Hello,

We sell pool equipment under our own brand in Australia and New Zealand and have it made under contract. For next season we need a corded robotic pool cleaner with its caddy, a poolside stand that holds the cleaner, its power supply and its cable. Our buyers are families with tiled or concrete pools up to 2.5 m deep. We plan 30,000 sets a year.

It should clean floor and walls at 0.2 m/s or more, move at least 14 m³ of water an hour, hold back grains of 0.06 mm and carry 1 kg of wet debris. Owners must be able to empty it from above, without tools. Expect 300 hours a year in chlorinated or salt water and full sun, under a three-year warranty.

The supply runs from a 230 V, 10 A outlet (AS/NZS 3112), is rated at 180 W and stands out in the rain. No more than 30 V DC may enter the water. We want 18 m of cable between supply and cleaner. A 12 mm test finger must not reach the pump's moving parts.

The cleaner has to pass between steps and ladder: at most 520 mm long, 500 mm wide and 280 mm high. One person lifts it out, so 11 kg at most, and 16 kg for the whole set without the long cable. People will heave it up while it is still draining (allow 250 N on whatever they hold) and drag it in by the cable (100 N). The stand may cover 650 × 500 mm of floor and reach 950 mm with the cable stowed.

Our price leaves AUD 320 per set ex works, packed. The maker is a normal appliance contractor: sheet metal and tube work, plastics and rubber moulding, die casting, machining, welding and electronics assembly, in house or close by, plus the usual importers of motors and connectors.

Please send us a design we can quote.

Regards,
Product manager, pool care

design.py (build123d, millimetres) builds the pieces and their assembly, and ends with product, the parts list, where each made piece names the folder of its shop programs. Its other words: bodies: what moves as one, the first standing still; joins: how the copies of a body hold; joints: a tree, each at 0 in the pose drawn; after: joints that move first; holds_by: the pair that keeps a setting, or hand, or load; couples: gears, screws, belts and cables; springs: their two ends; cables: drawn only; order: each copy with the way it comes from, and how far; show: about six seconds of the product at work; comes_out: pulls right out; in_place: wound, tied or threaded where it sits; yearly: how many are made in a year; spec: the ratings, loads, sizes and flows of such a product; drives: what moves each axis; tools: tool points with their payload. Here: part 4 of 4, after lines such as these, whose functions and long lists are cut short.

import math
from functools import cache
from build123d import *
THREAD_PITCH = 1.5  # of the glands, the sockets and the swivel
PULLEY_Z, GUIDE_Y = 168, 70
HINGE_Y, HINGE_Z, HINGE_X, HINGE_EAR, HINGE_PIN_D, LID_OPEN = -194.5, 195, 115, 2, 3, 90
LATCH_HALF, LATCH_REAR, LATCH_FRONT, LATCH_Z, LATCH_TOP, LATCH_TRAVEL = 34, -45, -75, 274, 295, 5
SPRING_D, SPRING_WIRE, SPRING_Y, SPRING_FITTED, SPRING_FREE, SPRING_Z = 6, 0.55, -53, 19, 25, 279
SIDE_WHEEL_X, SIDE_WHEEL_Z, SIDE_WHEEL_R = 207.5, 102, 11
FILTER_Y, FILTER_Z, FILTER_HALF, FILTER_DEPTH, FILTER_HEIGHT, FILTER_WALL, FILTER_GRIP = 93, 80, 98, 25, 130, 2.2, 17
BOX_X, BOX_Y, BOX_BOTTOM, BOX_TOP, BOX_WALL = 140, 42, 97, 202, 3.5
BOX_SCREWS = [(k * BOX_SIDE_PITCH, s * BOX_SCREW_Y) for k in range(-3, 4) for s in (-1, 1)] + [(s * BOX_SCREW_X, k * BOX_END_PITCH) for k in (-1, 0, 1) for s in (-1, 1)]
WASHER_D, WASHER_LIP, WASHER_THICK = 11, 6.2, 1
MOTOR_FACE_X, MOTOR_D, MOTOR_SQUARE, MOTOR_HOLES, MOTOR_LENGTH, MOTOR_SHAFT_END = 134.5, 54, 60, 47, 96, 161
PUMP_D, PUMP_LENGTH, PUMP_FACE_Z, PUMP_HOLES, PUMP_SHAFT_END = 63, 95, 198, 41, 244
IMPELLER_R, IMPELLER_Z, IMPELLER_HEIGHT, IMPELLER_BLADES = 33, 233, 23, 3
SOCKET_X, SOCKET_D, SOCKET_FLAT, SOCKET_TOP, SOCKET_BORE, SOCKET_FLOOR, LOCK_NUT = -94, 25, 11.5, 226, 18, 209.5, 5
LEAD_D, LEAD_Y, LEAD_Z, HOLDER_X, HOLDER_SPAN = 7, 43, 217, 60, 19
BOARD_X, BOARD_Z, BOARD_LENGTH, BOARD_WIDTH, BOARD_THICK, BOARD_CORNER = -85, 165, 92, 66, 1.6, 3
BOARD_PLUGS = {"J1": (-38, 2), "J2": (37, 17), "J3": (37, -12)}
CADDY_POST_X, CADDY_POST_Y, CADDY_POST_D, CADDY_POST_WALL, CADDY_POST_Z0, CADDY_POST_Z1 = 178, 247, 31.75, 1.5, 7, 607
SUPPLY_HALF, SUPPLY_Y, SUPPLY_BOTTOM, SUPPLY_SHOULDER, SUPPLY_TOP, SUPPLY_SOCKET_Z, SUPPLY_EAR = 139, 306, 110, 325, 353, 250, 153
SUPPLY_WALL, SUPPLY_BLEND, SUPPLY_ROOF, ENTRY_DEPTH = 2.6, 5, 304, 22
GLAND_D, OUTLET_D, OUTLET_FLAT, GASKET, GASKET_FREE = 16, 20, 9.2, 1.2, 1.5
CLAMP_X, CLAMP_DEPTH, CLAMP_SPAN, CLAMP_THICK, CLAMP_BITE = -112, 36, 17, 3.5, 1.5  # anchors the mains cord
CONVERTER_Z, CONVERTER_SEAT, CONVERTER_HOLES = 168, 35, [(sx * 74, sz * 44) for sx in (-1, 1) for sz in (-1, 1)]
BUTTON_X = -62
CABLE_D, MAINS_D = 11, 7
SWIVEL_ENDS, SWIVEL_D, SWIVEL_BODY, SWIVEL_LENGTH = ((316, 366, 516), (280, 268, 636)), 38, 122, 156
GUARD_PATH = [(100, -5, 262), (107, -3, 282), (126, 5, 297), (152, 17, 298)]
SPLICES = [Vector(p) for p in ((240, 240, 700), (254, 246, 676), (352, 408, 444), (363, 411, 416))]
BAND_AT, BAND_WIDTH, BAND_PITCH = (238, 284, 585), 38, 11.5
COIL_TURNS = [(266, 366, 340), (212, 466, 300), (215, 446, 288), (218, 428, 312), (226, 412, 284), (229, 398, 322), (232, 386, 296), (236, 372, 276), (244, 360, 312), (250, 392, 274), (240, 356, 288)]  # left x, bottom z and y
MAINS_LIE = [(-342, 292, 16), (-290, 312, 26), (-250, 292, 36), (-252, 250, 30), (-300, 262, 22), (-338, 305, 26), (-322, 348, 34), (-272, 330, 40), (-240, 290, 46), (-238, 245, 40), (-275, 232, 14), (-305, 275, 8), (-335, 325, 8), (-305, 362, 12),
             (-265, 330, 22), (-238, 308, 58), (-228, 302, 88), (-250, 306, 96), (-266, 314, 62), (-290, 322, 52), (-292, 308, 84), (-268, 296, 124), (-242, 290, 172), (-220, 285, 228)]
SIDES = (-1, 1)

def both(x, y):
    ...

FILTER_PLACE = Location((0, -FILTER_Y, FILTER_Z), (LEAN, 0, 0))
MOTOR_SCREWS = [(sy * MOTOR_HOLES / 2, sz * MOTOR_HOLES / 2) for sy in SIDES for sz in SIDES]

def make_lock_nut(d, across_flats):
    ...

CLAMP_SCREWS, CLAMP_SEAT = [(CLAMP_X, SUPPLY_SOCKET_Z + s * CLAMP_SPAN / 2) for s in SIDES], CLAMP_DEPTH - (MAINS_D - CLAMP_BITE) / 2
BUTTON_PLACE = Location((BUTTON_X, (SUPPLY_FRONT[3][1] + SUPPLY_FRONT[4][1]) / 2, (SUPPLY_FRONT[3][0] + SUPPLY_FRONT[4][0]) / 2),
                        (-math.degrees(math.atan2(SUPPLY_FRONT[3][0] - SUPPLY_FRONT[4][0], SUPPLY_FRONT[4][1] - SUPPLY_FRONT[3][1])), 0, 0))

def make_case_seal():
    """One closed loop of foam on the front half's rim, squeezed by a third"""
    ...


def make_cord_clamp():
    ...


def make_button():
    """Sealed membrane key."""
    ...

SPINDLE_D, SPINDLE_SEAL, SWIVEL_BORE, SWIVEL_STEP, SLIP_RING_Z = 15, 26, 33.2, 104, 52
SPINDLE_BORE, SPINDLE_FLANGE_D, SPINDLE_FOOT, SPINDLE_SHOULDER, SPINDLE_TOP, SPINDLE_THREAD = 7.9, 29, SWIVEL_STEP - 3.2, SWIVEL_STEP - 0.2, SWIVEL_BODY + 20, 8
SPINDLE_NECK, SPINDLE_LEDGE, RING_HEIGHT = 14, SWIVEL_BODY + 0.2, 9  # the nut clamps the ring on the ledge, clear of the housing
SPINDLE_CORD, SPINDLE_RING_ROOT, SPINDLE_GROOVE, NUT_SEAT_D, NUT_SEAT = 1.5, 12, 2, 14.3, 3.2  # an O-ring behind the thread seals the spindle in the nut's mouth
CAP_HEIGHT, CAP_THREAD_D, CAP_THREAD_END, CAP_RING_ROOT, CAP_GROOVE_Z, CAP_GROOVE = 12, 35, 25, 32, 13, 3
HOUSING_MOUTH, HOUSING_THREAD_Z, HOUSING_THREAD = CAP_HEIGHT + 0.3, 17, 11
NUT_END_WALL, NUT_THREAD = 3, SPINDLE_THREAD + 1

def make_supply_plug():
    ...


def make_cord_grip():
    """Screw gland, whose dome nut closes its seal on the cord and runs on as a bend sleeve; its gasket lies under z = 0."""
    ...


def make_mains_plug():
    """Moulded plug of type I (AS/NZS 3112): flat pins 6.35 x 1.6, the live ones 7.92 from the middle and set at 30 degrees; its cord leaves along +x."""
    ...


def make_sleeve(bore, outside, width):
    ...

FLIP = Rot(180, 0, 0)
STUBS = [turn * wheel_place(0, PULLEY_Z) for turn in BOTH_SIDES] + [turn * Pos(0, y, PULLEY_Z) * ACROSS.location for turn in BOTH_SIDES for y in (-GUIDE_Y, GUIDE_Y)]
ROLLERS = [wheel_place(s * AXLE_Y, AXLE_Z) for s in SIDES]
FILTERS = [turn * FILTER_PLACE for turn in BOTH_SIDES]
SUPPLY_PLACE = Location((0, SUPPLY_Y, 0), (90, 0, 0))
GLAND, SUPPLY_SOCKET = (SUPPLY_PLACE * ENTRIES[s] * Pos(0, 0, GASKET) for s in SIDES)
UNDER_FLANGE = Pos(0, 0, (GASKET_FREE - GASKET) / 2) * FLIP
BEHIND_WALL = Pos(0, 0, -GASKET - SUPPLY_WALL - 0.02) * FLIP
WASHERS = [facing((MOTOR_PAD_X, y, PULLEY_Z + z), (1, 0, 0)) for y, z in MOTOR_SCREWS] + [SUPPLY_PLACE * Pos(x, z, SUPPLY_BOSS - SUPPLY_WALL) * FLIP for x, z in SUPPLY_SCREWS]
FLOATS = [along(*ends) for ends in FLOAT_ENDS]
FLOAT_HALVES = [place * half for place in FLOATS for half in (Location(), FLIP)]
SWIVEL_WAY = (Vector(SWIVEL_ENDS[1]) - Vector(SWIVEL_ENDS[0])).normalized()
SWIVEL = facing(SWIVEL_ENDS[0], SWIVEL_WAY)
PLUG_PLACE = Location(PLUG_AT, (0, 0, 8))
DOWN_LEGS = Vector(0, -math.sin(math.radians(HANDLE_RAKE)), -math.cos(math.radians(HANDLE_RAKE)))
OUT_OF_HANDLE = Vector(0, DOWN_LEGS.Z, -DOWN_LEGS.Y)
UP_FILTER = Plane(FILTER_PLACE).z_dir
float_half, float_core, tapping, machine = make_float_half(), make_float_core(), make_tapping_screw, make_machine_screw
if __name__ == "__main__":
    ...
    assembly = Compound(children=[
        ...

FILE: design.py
        SUPPLY_SOCKET * UNDER_FLANGE * make_sleeve(OUTLET_D + 0.2, 26, GASKET_FREE),  # Socket gasket-1
        SUPPLY_SOCKET * BEHIND_WALL * make_lock_nut(OUTLET_D, 26),  # Socket nut-1
        GLAND * make_cord_grip(),  # Cord grip-1
        GLAND * UNDER_FLANGE * make_sleeve(GLAND_D + 0.2, 20, GASKET_FREE),  # Gland gasket-1
        GLAND * BEHIND_WALL * make_lock_nut(GLAND_D, 22),  # Gland nut-1
        SUPPLY_PLACE * Pos(CLAMP_X, SUPPLY_SOCKET_Z, CLAMP_SEAT) * make_cord_clamp(),  # Cord clamp-1
        *[SUPPLY_PLACE * Pos(x, z, CLAMP_SEAT - CLAMP_THICK) * FLIP * tapping(3.5, 13) for x, z in CLAMP_SCREWS],  # Clamp screw
        SUPPLY_PLACE * make_case_seal(),  # Case seal-1
        SUPPLY_PLACE * BUTTON_PLACE * make_button(),  # Button-1
        *[place * Pos(0, 0, WASHER_THICK) * tapping(4.2, 19) for place in WASHERS[4:]],  # Supply screw
        SUPPLY_SOCKET * make_supply_plug(),  # Supply plug-1
        PLUG_PLACE * make_mains_plug(),  # Mains plug-1
    ])


# ---------------------------------------------------------------- product

BLUE, GREY, DARK, PALE, WHITE, CREAM, BLACK = "#2b50dc plastic", "#66788a plastic", "#333941 plastic", "#b4bab8 plastic", "#eceeee plastic", "#ece6cc plastic", "#1c1c1e plastic"
CABLE_BLUE, SOFT_GREY = "#1b3a8f", "#8d9299"


def made(material, finish, *names, **more):
    return {name: {"folder": name.lower().replace(" ", "_"), "material": material, "finish": finish, **more} for name in names}


def bought(what, material, finish, grams, **more):
    return {"bought": what, "material": material, "finish": finish, "grams": grams, **more}


def screws(what, *names, finish="stainless steel"):
    return {name: {"bought": what, "material": "stainless steel 316", "finish": finish} for name in names}


def thread(male, d, pitch, z0, z1, x=0, y=0):
    return {"male": male, "d": d, "pitch": pitch, "from": [x, y, z0], "to": [x, y, z1]}


def copies(name, *numbers):
    return [f"{name}-{n}" for n in (range(1, numbers[0] + 1) if len(numbers) == 1 else numbers)]


def put(names, way=(0, 0, 1), travel=60):
    return {"put": [names] if isinstance(names, str) else names, "from": list(way), "travel": travel}


def led(name, *path):
    return {"put": [name] if isinstance(name, str) else name, "path": [list(move) for move in path]}


def group(name, *steps):
    return {"group": name, "steps": list(steps)}


def first(*names):
    return {"put": list(names)}


def axis_of(place):
    return Plane(place).z_dir


def cable(d, finish, points, start, end, body="frame", last="frame"):
    """A cable through the points, leaving and arriving along the two directions."""
    points = [Vector(p) for p in points]
    ways = [Vector(start)] + [(b - p).normalized() + (p - a).normalized() for a, p, b in zip(points, points[1:], points[2:])] + [Vector(end)]
    bodies = [body] + ["frame"] * (len(points) - 2) + [last]
    return {"d": d, "finish": finish, "through": [[on, [round(v, 2) for v in p], [round(v, 3) for v in way.normalized()]] for on, p, way in zip(bodies, points, ways)]}


def coil():
    """Eleven turns over the saddle, three deep and four wide under the band."""
    points = []
    for k, (left, bottom, back) in enumerate(COIL_TURNS):
        deep, wide = k // 4, (3 - k % 4 if k // 4 % 2 == 0 else k % 4) - 1.5
        top, lift = CADDY_POST_Y + wide * 17, 11.5 * deep
        band = Vector(BAND_AT) + Vector(deep - 1, wide) * BAND_PITCH
        points += [(0, back, bottom), (-left * 0.75, back - 4, bottom + (600 - bottom) * 0.3), (-left, (top + back) / 2 + 8, 610), (26 - left + lift * 0.3, top + 2, 688 + left * 0.3 + lift * 0.6), (-98, top, 807 + lift), (0, top, 820 + lift), (98, top, 807 + lift), (183 + lift * 0.8, top + 2, 752 + lift * 0.7)]
        if k < len(COIL_TURNS) - 1:
            points += [*(band + Vector(0, 0, k * BAND_WIDTH / 2) for k in (2, 1, -1, -2)), (band.X * 0.72, (band.Y + COIL_TURNS[k + 1][2]) / 2, COIL_TURNS[k + 1][1] + (575 - COIL_TURNS[k + 1][1]) * 0.3)]
    return points


def on_swivel(z):
    return (SWIVEL * Pos(0, 0, z)).position


def in_supply(*points):
    """Points given across, up and out of the joint."""
    return [(SUPPLY_PLACE * Pos(*point)).position for point in points]


def out_of(place, *distances):
    return [(place * Pos(0, 0, z)).position for z in distances]


def wire(finish, *points):
    points = [Vector(p) for p in points]
    return cable(2, finish, points, points[1] - points[0], points[-1] - points[-2])


def on_board(plug, pole):
    x, y = BOARD_PLUGS[plug]
    return [(BOARD_X + x, y - pole * 3.96, BOARD_Z + BOARD_THICK + z) for z in (0, 12)]


def hinge(name, at, axis, **more):
    return {"name": name, "type": "hinge", "on": "frame", "moves": name, "at": list(at), "axis": list(axis), **more}


def roller(n):
    ends = (2 * n - 1, 2 * n)
    return [f"Roller tube-{n}", f"Brush-{n}", *(f"{name}-{k}" for name in ("End wheel", "Cross pin", "Climbing ring", "End brush") for k in ends)]


def roller_steps(n):
    ends = list(zip((2 * n - 1, 2 * n), (1, -1)))
    across = Plane(ROLLERS[n - 1]).x_dir
    return group(f"roller {n}", first(f"Roller tube-{n}"), {"put": [f"Brush-{n}"], "in_place": "wound"}, *(put(f"{name}-{k}", (s, 0, 0)) for name in ("Climbing ring", "End brush", "End wheel") for k, s in ends),
                 put([f"Cross pin-{k}" for k, _ in ends], across, 75), *(put(f"Roller bush-{k}", (s, 0, 0), 15) for k, s in ends))


def filter_steps(n):
    up = axis_of(FILTERS[n - 1])
    return group(f"filter {n}", first(f"Filter holder-{n}"), put(f"Flap-{n}", up, 135), put(copies("Filter panel", 2 * n - 1, 2 * n), up, 135), put(f"Filter cap-{n}", up, 20))


def float_steps(n):
    a, b, up = 2 * n - 1, 2 * n, axis_of(FLOATS[n - 1])
    return [put(f"@float half {a}", up, 20), put(f"@float half {b}", -up, 20), put(copies("Float screw", 2 * a - 1, 2 * a), up, 45), put(copies("Float screw", 2 * b - 1, 2 * b), -up, 45)]


def washers(*numbers):
    return copies("Sealing washer", *numbers) + copies("Washer lip", *numbers)


def entry_steps(body, gasket, nut, place):
    """Gasket and body go in from outside the supply, the nut goes on from inside."""
    out = axis_of(place)
    return [put(gasket, out, 10), put(body, out, 20), led(nut, -out * 12, (0, 45, 0))]


WHEELS = copies("Pulley", 2) + copies("Guide wheel", 4)
WHEEL_BODIES = ["drive", "idle pulley"] + [f"guide {n}" for n in range(1, 5)]
GEAR_MOTOR, PUMP_MOTOR = "brushed DC gear motor 60 mm, 24 V, 21 W, 50:1, 80 rpm, 2.5 N m, spigot 18, stainless shaft", "brushed DC motor 63 mm, 24 V, 60 W, 2800 rpm, two ball bearings, spigot 18, stainless shaft, with thermal cut-out"
WASHER, SEAL = "bonded sealing washer M4, 4 x 11 x 1, stainless with EPDM lip", "twin lip, NBR, stainless 316 spring, packed with waterproof grease"
RACE, SLIP_RING = "open plastic ball bearing 25 x 47 x 12, acetal rings, glass balls", "capsule slip ring 22 x 42, flange 32, knurled rotor 8, 3 ways, 60 V 10 A"
CABLE_END = "floating cable, 3 x 1.5 mm2, 11 mm, 0.9 m of its 18, with a stainless coil bend guard in its moulded-on bush"
X, Y, Z = (1, 0, 0), (0, 1, 0), (0, 0, 1)
LEFT, FRONT, BELOW = (-1, 0, 0), (0, -1, 0), (0, 0, -1)

product = {
    "name": "Robotic pool cleaner with caddy",
    "yearly": 30000,
    "pieces": {
        **made("PP", PALE, "Caddy base"), **made("PP", DARK, "Caddy rear", "Saddle", "Post connector"), **made("PP", WHITE, "Post collar"),
        **made("aluminium 6063-T6", "#d5dae2 paint", "Post"),
        **made("ABS", CREAM, "Frame", "Impeller guard"),
        **made("ASA", BLUE, "Shell", "Left shoulder panel", "Right shoulder panel", "Hatch"),
        **made("ASA", GREY, "Lid", "Bay cover", "Outlet cover", "Handle front", "Handle rear", "Left handle foot", "Right handle foot", "Wheel panel", "Fin panel"),
        **made("acetal (POM)", BLACK, "Latch", "Side wheel"),
        **made("rubber EPDM", "black rubber", "Left bumper", "Right bumper", "Front fin", "Rear fin", "Diaphragm", "Flap", "Cable grommet", "Swivel grommet"),
        **made("TPU", f"{SOFT_GREY} plastic", "Track"), **made("HDPE", WHITE, "Roller bush"),
        **made("TPE", f"{SOFT_GREY} plastic", "Brush", "End brush"),
        **made("foam", "#f2f2f0 plastic", "Climbing ring", "Side float", "Box float", "Drive float", "Float core"),  # the rings are of open cells, the floats of closed ones
        **made("acetal (POM)", WHITE, "Pulley", "Guide wheel", "Box clip"), **made("acetal (POM)", "#c4c7cc plastic", "End wheel"),
        **made("acetal (POM)", "#a9adb8 plastic", "Swivel ring"), **made("acetal (POM)", "#e6cf2e plastic", "Cable holder"),
        **made("acetal (POM)", CREAM, "Cable nut", threads=[thread(False, SOCKET_D, THREAD_PITCH, -9, -0.5)]),
        **made("acetal (POM)", WHITE, "Swivel housing", threads=[thread(False, CAP_THREAD_D, THREAD_PITCH, HOUSING_THREAD_Z, HOUSING_THREAD_Z + HOUSING_THREAD)]),
        **made("acetal (POM)", WHITE, "Swivel cap", threads=[thread(True, CAP_THREAD_D, THREAD_PITCH, CAP_GROOVE_Z + CAP_GROOVE, CAP_THREAD_END)]),
        **made("acetal (POM)", WHITE, "Swivel spindle", threads=[thread(True, SPINDLE_NECK, THREAD_PITCH, SPINDLE_TOP - SPINDLE_THREAD, SPINDLE_TOP)]),
        **made("acetal (POM)", WHITE, "Swivel nut", threads=[thread(False, SPINDLE_NECK, THREAD_PITCH, NUT_SEAT, NUT_SEAT + NUT_THREAD)]),
        **made("PVC", "#6f747a plastic", "Roller tube"),
        **made("PPS-GF40", BLACK, "Adaptor"), **made("PP-GF30", BLACK, "Motor box", "Box cover", "Impeller"),
        **made("PP", CREAM, "Filter holder", set=True), **made("PP", CREAM, "Filter cap"), **made("PP", f"{CABLE_BLUE} plastic", "Float half"),
        **made("ABS V0", "#c6cdcc plastic", "Supply front", "Supply back"),
        **made("brass C360", "brass", "Pump neck"), **made("stainless spring steel 301", "stainless steel", "Fork clip", "Latch spring"),
        **made("FR4", "green", "Control board"),
        "Gear motor": bought(GEAR_MOTOR, "steel", "zinc steel", 980, threads=[thread(False, 4, 0.7, 0, -8.5, y, z) for y, z in MOTOR_SCREWS]),
        "Gear motor shaft": bought(GEAR_MOTOR, "stainless steel 316", "stainless steel", 20),

        "Pump motor": bought(PUMP_MOTOR, "steel", "blackened steel", 720, threads=[thread(False, 3, 0.5, 0, -8.5, x, y) for x, y in both(PUMP_HOLES / 2, 0)]),
        "Pump rotor": bought(PUMP_MOTOR, "stainless steel 316", "stainless steel", 380, threads=[thread(False, 4, 0.7, PUMP_SHAFT_END - PUMP_FACE_Z, PUMP_SHAFT_END - PUMP_FACE_Z - 16)]),
        "Race inner": bought(RACE, "acetal (POM)", CREAM, 8), "Race outer": bought(RACE, "acetal (POM)", CREAM, 8),
        "Shaft seal": bought(f"rotary shaft seal 8 x 22 x 7, {SEAL}", "rubber", "black rubber", 5.1),
        "Swivel seal": bought(f"rotary shaft seal 15 x 26 x 7, {SEAL}", "rubber", "black rubber", 6),
        "Box seal": bought("O-ring 226 x 3, NBR", "rubber NBR", "black rubber", 6), "Neck ring": {"bought": "ORING 27x2"}, "Socket ring": {"bought": "ORING 25x2"}, "Cap ring": {"bought": "ORING 32x2"}, "Spindle ring": {"bought": "ORING 12x1.5"},
        "Sealing washer": bought(WASHER, "stainless steel 316", "stainless steel", 0.5), "Washer lip": bought(WASHER, "rubber EPDM", "black rubber", 0.03),
        "Case seal": bought("self-adhesive closed-cell EPDM foam tape 2.5 x 2, its ends bonded", "foam", "black rubber", 0.8),
        "Filter panel": bought("pleated polyester filter panel 191 x 127.5 x 7.5, 50 micron", "PET", "#f4f4f0 plastic", 55),
        "Desiccant": bought("silica gel sachet 30 g", "paper", "#b98d58 plastic", 30),
        "Box socket": bought("sealed panel socket M25 x 1.5 with a flat, 3 pins, 60 V 10 A, IP68", "PBT-GF30", BLACK, 14, threads=[thread(True, SOCKET_D, THREAD_PITCH, BOX_TOP + 4, SOCKET_TOP)]),
        "Lock nut": bought("gland lock nut M25 x 1.5, 32 across flats", "PA6", BLACK, 3, threads=[thread(False, SOCKET_D, THREAD_PITCH, 0, LOCK_NUT)]),
        "Box plug": bought("keyed three-cornered cable plug, 3 poles, 60 V 10 A", "PVC", BLACK, 4),
        "Cross pin": bought("slotted spring pin ISO 8752 4 x 50, stainless", "stainless spring steel 301", "stainless steel", 3),
        "Hinge pin": bought("centre-grooved pin ISO 8742 3 x 24, stainless", "stainless steel 316", "stainless steel", 1.3),
        "Ferrule": bought("flanged crimp ferrule for 7 mm cable, stainless", "stainless steel 316", "stainless steel", 2),
        "Cable tail": bought(CABLE_END, "TPE", f"{CABLE_BLUE} rubber", 80),
        "Bend guard": bought(CABLE_END, "stainless steel 316", "stainless steel", 7, flexible=True),
        "Slip ring": bought(SLIP_RING, "PC", BLACK, 22), "Slip ring rotor": bought(SLIP_RING, "PC", BLACK, 6),
        "Cable band": bought("self-adhesive cable wrap 38 wide", "PP", WHITE, 3, flexible=True),
        "Converter": bought("open frame power supply 230 V to 29 V, 180 W, with fuse, current limit, cycle timer and on/off input", "FR4", "green", 420),
        "Button": bought("sealed membrane push button, momentary, 24 V 50 mA", "PET", DARK, 4),
        "Supply socket": bought("round panel socket M20 x 1.5 with a flat, 3 poles, 60 V 10 A, IP67", "PA6", WHITE, 12, threads=[thread(True, OUTLET_D, THREAD_PITCH, 0, -10)]),
        "Socket nut": bought("gland lock nut M20 x 1.5, 26 across flats", "PA6", WHITE, 1.5, threads=[thread(False, OUTLET_D, THREAD_PITCH, 0, LOCK_NUT)]),
        "Socket gasket": bought("flat gasket for M20, 20.2 x 26 x 1.5, EPDM", "rubber EPDM", "black rubber", 0.4),
        "Supply plug": bought("round cable plug with coupling ring, 3 poles, 60 V 10 A, IP67", "PA6", BLACK, 24),
        "Cord grip": bought("cable gland M16 x 1.5 with bend sleeve, cable 4.5 to 10 mm, nylon, IP68", "PA6", BLACK, 7, threads=[thread(True, GLAND_D, THREAD_PITCH, 0, -10)]),
        "Gland nut": bought("gland lock nut M16 x 1.5, 22 across flats", "PA6", BLACK, 1.3, threads=[thread(False, GLAND_D, THREAD_PITCH, 0, LOCK_NUT)]),
        "Gland gasket": bought("flat gasket for M16, 16.2 x 20 x 1.5, EPDM", "rubber EPDM", "black rubber", 0.2),
        "Cord clamp": bought("screwed cord clamp for 6 to 8 mm cord, holes 17 apart, nylon V0", "PA6 V0", WHITE, 0.8), "Mains plug": bought("moulded mains plug, type I, 250 V 10 A", "PVC", BLACK, 50),
        **screws("TAPPING 4.8x19", "Mount screw", "Shell screw", "Handle screw", "Caddy screw"), **screws("TAPPING 4.8x13", "Holder screw", "Guard screw"),
        **screws("TAPPING 4.2x19", "Panel screw", "Supply screw"), **screws("TAPPING 4.2x13", "Cover screw", "Post screw"),
        **screws("TAPPING 3.5x13", "Box screw", "Bay screw", "Bar screw", "Clamp screw"), **screws("TAPPING 3.5x19", "Saddle screw"), **screws("TAPPING 3.5x19", "Connector screw", finish="blackened steel"),
        **screws("TAPPING 2.9x13", "Float screw"), **screws("TAPPING 2.9x9.5", "Board screw", "Converter screw"),
        # the machine screws have a thread-locking patch
        **screws("ISO7045 M4x12", "Motor screw"), **screws("ISO7045 M4x25", "Impeller screw"), **screws("ISO7045 M3x10", "Neck screw"),
    },
    "bodies": {
        "frame": ["Frame-1"],
        **{body: [wheel, f"Race outer-{n}"] + ["Gear motor shaft-1", "Adaptor-1"] * (n == 1) for n, (body, wheel) in enumerate(zip(WHEEL_BODIES, WHEELS), 1)},
        "front roller": roller(1), "rear roller": roller(2),
        "impeller": ["Pump rotor-1", "Impeller-1", "Impeller screw-1"],
        "lid": ["Lid-1", "Bay cover-1", *copies("Bay screw", 2)], "latch": ["Latch-1"], "side wheel": ["Side wheel-1"],
        "filter": ["Filter holder-1", "Flap-1", "Filter panel-1", "Filter panel-2", "Filter cap-1"],
        "swivel": ["Swivel spindle-1", "Swivel ring-1", "Spindle ring-1", "Swivel nut-1", "Swivel grommet-2", "Ferrule-2", "Slip ring rotor-1"],
    },
    # Races and side floats are only located by their fits: the side panels keep them on.
    "joins": [
        ["Frame-1", "Caddy base-1", "rests"], ["Supply back-1", "Caddy rear-1", "rests"], ["Desiccant-1", "Motor box-1", "rests"], ["Filter holder-2", "Frame-1", "rests"],
        *([f"Diaphragm-{n}", "Frame-1", "snap"] for n in (1, 2)), *([name, "Box cover-1", "press"] for name in ("Box float-1", "Drive float-1")),
        ["Gear motor-1", "Motor box-1", "press"], ["Shaft seal-1", "Motor box-1", "press"], ["Shaft seal-2", "Pump neck-1", "press"], ["Fork clip-1", "Pump neck-1", "snap"], *([name, "Motor box-1", "snap"] for name in copies("Box clip", 4)),
        ["Box plug-1", "Box socket-1", "press"],
        *([name, "Frame-1", "press"] for name in copies("Race inner", 6)), *([wheel, f"Race outer-{n}", "press"] for n, wheel in enumerate(WHEELS, 1)),
        *([f"{name}-{k}", f"Roller tube-{(k + 1) // 2}", "press"] for name in ("Cross pin", "Climbing ring", "End brush") for k in range(1, 5)), *([f"Brush-{n}", f"Roller tube-{n}", "press"] for n in (1, 2)),
        *([f"Cross pin-{k}", f"End wheel-{k}", "press"] for k in range(1, 5)),
        *([name, "Frame-1", "press"] for name in copies("Side float", 2)), *([name, "Frame-1", "snap"] for name in ("Wheel panel-1", "Fin panel-1")), ["Front fin-1", "Fin panel-1", "snap"], ["Rear fin-1", "Fin panel-1", "snap"],
        *([f"Filter holder-{n}", f"Flap-{n}", "stake"] for n in (1, 2)), *([f"Filter cap-{n}", f"Filter holder-{n}", "snap"] for n in (1, 2)),
        *([name, "Shell-1", "snap"] for name in ("Hatch-1", "Left shoulder panel-1", "Right shoulder panel-1", "Cable tail-1")), *([name, "Shell-1", "press"] for name in copies("Hinge pin", 2)),
        ["Swivel seal-1", "Swivel housing-1", "press"], ["Slip ring rotor-1", "Swivel spindle-1", "press"],
        ["Swivel grommet-1", "Swivel cap-1", "press"], ["Swivel grommet-2", "Swivel nut-1", "press"], *([f"Float core-{k}", f"Float half-{k}", "press"] for k in range(1, 5)), *([name, "Cable tail-1", "clamp"] for name in copies("Float half", 4)),
        *([name, "Supply front-1", "glue"] for name in ("Button-1", "Case seal-1")), ["Supply plug-1", "Supply socket-1", "press"],
    ],
    "joints": [
        *(hinge(body, place.position, X) for body, place in zip(WHEEL_BODIES, STUBS)),
        hinge("front roller", ROLLERS[0].position, X), hinge("rear roller", ROLLERS[1].position, X),
        hinge("impeller", (0, 0, IMPELLER_Z), Z), hinge("side wheel", (SIDE_WHEEL_X, 0, SIDE_WHEEL_Z), Y), hinge("swivel", on_swivel(SWIVEL_STEP), SWIVEL_WAY),
        {"name": "latch", "type": "slide", "on": "frame", "moves": "latch", "at": [0, LATCH_REAR, LATCH_Z], "axis": list(Y), "range": [0, LATCH_TRAVEL]},
        hinge("lid", (0, HINGE_Y, HINGE_Z), X, range=[0, LID_OPEN], after={"latch": LATCH_TRAVEL}, holds_by="hand"),
        {"name": "filter", "type": "slide", "on": "frame", "moves": "filter", "at": list(FILTER_PLACE.position), "axis": list(UP_FILTER), "range": [0, 200], "comes_out": True, "after": {"latch": LATCH_TRAVEL, "lid": LID_OPEN}, "holds_by": "hand"},
    ],
    "couples": [
        {"follows": "front roller", "drive": "drive", "between": ["End wheel-1", "Pulley-1"], "belt": "Track-1"},
        {"follows": "rear roller", "drive": "drive", "between": ["End wheel-3", "Pulley-1"], "belt": "Track-1"},
        {"follows": "idle pulley", "drive": "front roller", "between": ["Pulley-2", "End wheel-2"], "belt": "Track-2"},
        *({"follows": f"guide {n}", "drive": WHEEL_BODIES[n > 2], "between": [f"Guide wheel-{n}", WHEELS[n > 2]], "belt": f"Track-{1 + (n > 2)}", "crossed": True} for n in range(1, 5)),
    ],
    "drives": [
        {"joint": "drive", "by": ["Gear motor-1", "Gear motor shaft-1"], "rated": 2.5, "peak": 6, "speed": 480},
        {"joint": "impeller", "by": ["Pump motor-1", "Pump rotor-1"], "rated": 0.2, "peak": 0.3, "speed": 16800},
    ],
    "springs": [{"copy": "Latch spring-1", "from": ["frame", [0, SPRING_Y, SPRING_Z]], "to": ["latch", [0, SPRING_Y - SPRING_FITTED, SPRING_Z]]}],
    # Mains, 230 V 0.9 A: plug, three-core cord, gland, cord clamp, converter with its fuse; the earth core, the longest, goes to the converter, and no metal can be touched.
    # The button on the converter's on/off input starts the cycle and stops both motors.
    # 29 V 6.2 A: converter, round socket and plug, 18 m floating cable, slip ring, box plug, J1 of the control board. The third core is spare.
    # Pump motor, 3.2 A, 4.8 A peak, which is 2.7 A from the 29 V: fuse F1 of 4 A, switch Q1 with diode D1, shunt R2 and its amplifier U6, from J3.
    # Gear motor, 1.3 A, 3 A peak: fuse F2 of 2 A, bridge U3, which its 3 W shunt R1 limits to 3.1 A, from J2.
    # 5 V 15 mA: regulator U2 behind F2, for controller U1. 3.3 V 1 mA: regulator U5, for accelerometer U4, which gives pitch and roll.
    # U1 reads both shunts and thermistor RT1: it reverses a jammed drive, and stops on a lasting overload or a hot box.
    # Both motors are pulsed down to 24 V, and they start one after the other. There are no brakes or encoders.
    "cables": [
        cable(MAINS_D, "black rubber", [(PLUG_PLACE * Pos(46, 0, 0)).position, (PLUG_PLACE * Pos(60, 0, 0)).position, *MAINS_LIE, *out_of(GLAND, 35, -10), *in_supply(*((CLAMP_X + run, SUPPLY_SOCKET_Z, CLAMP_DEPTH) for run in (-5, 3, 10)))], Plane(PLUG_PLACE).x_dir, X),
        *(wire(finish, *in_supply((CLAMP_X + 10, SUPPLY_SOCKET_Z + up, CLAMP_DEPTH), (CLAMP_X + 14, SUPPLY_SOCKET_Z + up, CLAMP_DEPTH), (x, 236, 32), (x, z + 10, 27), (-82, z, 27), (-74, z, 27)))
          for finish, up, x, z in (("brown plastic", 2, -88, 194), ("blue plastic", 0, -91, 187), ("green plastic", -2, -95, 180))),
        *(wire(finish, *in_supply((74, z, 27), (84, z, 27), (112, z + 50, ENTRY_DEPTH), (126, SUPPLY_SOCKET_Z + up, ENTRY_DEPTH)), (SUPPLY_SOCKET * Pos(0, up, -13)).position) for finish, z, up in (("red plastic", 191, 4), ("black plastic", 183, -4))),
        *(wire("grey plastic", *in_supply(*((BUTTON_X + s * 1.2, z, depth) for z, depth in ((284, 41), (284, 28), (262, 22), (226, 24), (214, CONVERTER_SEAT - 1.6))))) for s in SIDES),
        cable(CABLE_D, f"{CABLE_BLUE} rubber", [*out_of(SUPPLY_SOCKET, 41, 54), (256, 322, 250), (222, 384, 272), (110, 368, 330), *coil(), SPLICES[0]], axis_of(SUPPLY_SOCKET), SPLICES[1] - SPLICES[0]),
        cable(CABLE_D + 2, "black rubber", SPLICES[:2], SPLICES[1] - SPLICES[0], SPLICES[1] - SPLICES[0]),
        cable(LEAD_D, "black rubber", [SPLICES[1], on_swivel(SWIVEL_LENGTH + 2), on_swivel(SWIVEL_STEP + 4)], SPLICES[1] - SPLICES[0], -SWIVEL_WAY, last="swivel"),
        cable(LEAD_D, "black rubber", [on_swivel(SLIP_RING_Z), on_swivel(10), on_swivel(-6), SPLICES[2]], -SWIVEL_WAY, SPLICES[3] - SPLICES[2]),
        cable(CABLE_D + 2, "black rubber", SPLICES[2:], SPLICES[3] - SPLICES[2], SPLICES[3] - SPLICES[2]),
        cable(LEAD_D, f"{CABLE_BLUE} rubber", [GUARD_PATH[0], (94, 2, 238), (97, 24, 222), (97, 54, 226), (82, 52, 221), (HOLDER_X + 6, LEAD_Y, LEAD_Z), (HOLDER_X - 6, LEAD_Y, LEAD_Z), (0, LEAD_Y + 5, LEAD_Z), (6 - HOLDER_X, LEAD_Y, LEAD_Z), (-70, LEAD_Y, LEAD_Z),
                                               (SOCKET_X, LEAD_Y + 2, 240), (SOCKET_X, 22, 259), (SOCKET_X, 0, 236), (SOCKET_X, 0, SOCKET_TOP - 5)], (-0.25, 0, -1), BELOW),
        # 200 mm long and laid in a loop over the board, so that J1 is plugged while the cover, with the pump, is held beside the box
        *(wire(finish, (SOCKET_X - 2, 3.5 - 7 * pole, BOX_TOP - 5), *((x, y, 190 - 3 * pole) for x, y in ((-92, 8 - 4 * pole), (-78, 26), (-58, 14), (-60, -16), (-84, -29), (-116, -28))), (-124, -12 - 2 * pole, 188 - 3 * pole), *on_board("J1", pole)[::-1])
          for pole, finish in enumerate(("red plastic", "black plastic"))),
        *(wire(finish, *on_board("J2", pole), (-38, s * 26, 188), (0, s * 35, 182), (24, s * 29, 172), (MOTOR_FACE_X - MOTOR_LENGTH, s * 16, PULLEY_Z)) for pole, (s, finish) in enumerate(((1, "white plastic"), (-1, "black plastic")))),
        *(wire(finish, *on_board("J3", pole), (-38, s * 22, 183), (-27, s * 30, 165), (-24, s * 30, 116), (-14, s * 28, 105), (-4, s * 26, PUMP_FACE_Z - PUMP_LENGTH + 2.5)) for pole, (s, finish) in enumerate(((1, "red plastic"), (-1, "black plastic")))),
    ],
    # Plug, grommet and nut are the cable's own end. It is passed down through the outlet of the shell, which waits beside the frame, and is then plugged in and clamped.
    # The shell slides down the cable onto the frame, the lead is moved along the slot into its hole, and its bush is pushed in. Floats and swivel stay above the shell.
    "order": [
        first("Caddy base-1"), put("Caddy rear-1"), put(copies("Caddy screw", 4)), put(copies("Post", 2)), put("Post screw-1", LEFT, 20), put("Post screw-2", X, 20), put(copies("Post collar", 2), Z, 580),
        put(copies("Post connector", 2)), put(copies("Connector screw", 2), FRONT, 25), put("Saddle-1"), put(copies("Saddle screw", 2), FRONT, 25),
        group("pump", first("Pump motor-1", "Pump rotor-1"), put("Pump neck-1"), put(copies("Neck screw", 2)), put("Shaft seal-2"), put("Neck ring-1")),
        group("box top", first("Box cover-1"), put("@pump", BELOW), put("Fork clip-1", FRONT, 85), put("Socket ring-1", BELOW, 10), put("Box socket-1", BELOW), put("Lock nut-1")),
        group("motor unit", first("Motor box-1"), put("Shaft seal-1", X, 20), put("Control board-1", Z, 120), put(copies("Board screw", 4), Z, 125), put("Desiccant-1", Z, 130),
              led(["Gear motor-1", "Gear motor shaft-1"], (-30, 0, 0), (0, 0, 70)), put(washers(1, 2, 3, 4), X, 30), put(copies("Motor screw", 4), X, 30), put("Box seal-1", Z, 10), put("@box top", Z, 110), put(copies("Box screw", len(BOX_SCREWS))),
              put(copies("Box clip", 1, 2), FRONT, 15), put(copies("Box clip", 3, 4), Y, 15), put("Impeller-1"), put("Impeller screw-1"), put("Impeller guard-1"), put(copies("Guard screw", 4))),
        *(group(f"wheel {n}", first(wheel), put([f"Race inner-{n}", f"Race outer-{n}"], -axis_of(place), 25)) for n, (wheel, place) in enumerate(zip(WHEELS, STUBS), 1)),
        roller_steps(1), roller_steps(2), filter_steps(1), filter_steps(2),
        group("right panel", first("Wheel panel-1"), put("Side wheel-1", LEFT, 25)), group("left panel", first("Fin panel-1"), put(["Front fin-1", "Rear fin-1"], LEFT, 20)),
        group("handle", first("Handle rear-1"), put(["Left bumper-1", "Right bumper-1"], OUT_OF_HANDLE, 30), put("Handle front-1", OUT_OF_HANDLE, 30), put(copies("Bar screw", 2), -OUT_OF_HANDLE, 35)),
        group("lid unit", first("Lid-1"), put("Bay cover-1", BELOW), put(copies("Bay screw", 2), BELOW)),
        group("top", first("Shell-1"), put(["Left handle foot-1", "Right handle foot-1"]), put("@handle", -DOWN_LEGS), put(copies("Handle screw", 4), DOWN_LEGS, 30), put("@lid unit"),
              put("Hinge pin-1", LEFT, 28), put("Hinge pin-2", X, 28), put(["Left shoulder panel-1", "Right shoulder panel-1"]), put("Hatch-1", Z, 45)),
        *(group(f"float half {k}", first(f"Float half-{k}"), put(f"Float core-{k}", -axis_of(place), 40)) for k, place in enumerate(FLOAT_HALVES, 1)),
        group("cable end", first("Cable tail-1", "Bend guard-1"), *float_steps(1), *float_steps(2)),
        group("robot", first("Frame-1"), put(copies("Diaphragm", 2), BELOW, 15), put("@motor unit", Z, 200), put(copies("Mount screw", 4), Z, 80), put("Adaptor-1", X),
              *(put(f"@wheel {n}", axis_of(place), 45) for n, place in enumerate(STUBS, 1)), put("Side float-1", X, 50), put("Side float-2", LEFT, 50),
              put("@roller 1", FRONT, 70), put("@roller 2", Y, 70), {"put": copies("Track", 2), "in_place": "wound"}, put("@right panel", X, 30), put("@left panel", LEFT, 30),
              put(copies("Panel screw", 1, 2), X, 30), put(copies("Panel screw", 3, 4), LEFT, 30), put(["Box float-1", "Drive float-1"]),
              *(put(f"@filter {n}", axis_of(place), 170) for n, place in enumerate(FILTERS, 1)),
              put("Box plug-1"), put("Cable grommet-1"), put("Cable nut-1"), put(copies("Cable holder", 2)), put(copies("Holder screw", 4)), put("@top", Z, 170), put(copies("Shell screw", 4)),
              put("@cable end", Z, 40), put("Latch spring-1", Z, 20), put("Latch-1", Z, 30), put("Outlet cover-1"), put(copies("Cover screw", 2), Z, 30)),
        led("@robot", (0, 0, 30), (0, -480, 0)),
        group("supply", first("Supply front-1"), put("Button-1", axis_of(SUPPLY_PLACE * BUTTON_PLACE), 10),
              *entry_steps("Cord grip-1", "Gland gasket-1", "Gland nut-1", GLAND), *entry_steps("Supply socket-1", "Socket gasket-1", "Socket nut-1", SUPPLY_SOCKET),
              put("Converter-1", Y), put(copies("Converter screw", 4), Y), put("Cord clamp-1", Y, 40), put(copies("Clamp screw", 2), Y, 50), put("Case seal-1", Y, 20),
              put("Supply back-1", Y), put(washers(5, 6, 7, 8), Y, 50), put(copies("Supply screw", 4), Y, 60), put("Supply plug-1", axis_of(SUPPLY_SOCKET), 20)),
        led("@supply", (0, 0, 40), (0, 120, 0)),
        group("swivel cap", first("Swivel cap-1"), put("Swivel grommet-1", SWIVEL_WAY), put("Ferrule-1", SWIVEL_WAY), put("Cap ring-1", SWIVEL_WAY, 45)), group("swivel nut", first("Swivel nut-1"), put("Swivel grommet-2", -SWIVEL_WAY, 30), put("Ferrule-2", -SWIVEL_WAY, 30)),
        group("swivel unit", first("Swivel housing-1"), put("Swivel seal-1", -SWIVEL_WAY, 110), put("Swivel spindle-1", -SWIVEL_WAY, 140), put("Swivel ring-1", SWIVEL_WAY, 30), put("Spindle ring-1", SWIVEL_WAY, 15), put("@swivel nut", SWIVEL_WAY, 30),
              put(["Slip ring-1", "Slip ring rotor-1"], -SWIVEL_WAY, 110), put("@swivel cap", -SWIVEL_WAY, 50)),
        put("@swivel unit", X), {"put": ["Cable band-1"], "in_place": "wound"}, put("Mains plug-1", LEFT),
    ],
    "show": [
        {"move": {"drive": 720, "impeller": 3600, "swivel": 180}, "seconds": 2, "steady": True},
        {"move": {"drive": 360, "impeller": 5400, "swivel": 0, "side wheel": 360}, "seconds": 1, "steady": True},
        {"move": {"latch": LATCH_TRAVEL}, "seconds": 0.3}, {"move": {"lid": LID_OPEN}, "seconds": 0.7}, {"move": {"filter": 170}, "seconds": 0.8},
        {"move": {"filter": 0}, "seconds": 0.6}, {"move": {"lid": 0}, "seconds": 0.6}, {"move": {"latch": 0}, "seconds": 0.2},
    ],
    "tools": [{"on": "Filter holder-1", "at": [0, -FILTER_Y, FILTER_Z + 30], "payload_kg": 1}],
    # The mass is an estimate: robot 9.5 kg, caddy 3.5 kg, supply 1.1 kg; the cable is only drawn.
    "spec": {"grams": 14100, "volts": 230, "watts": 180},
}
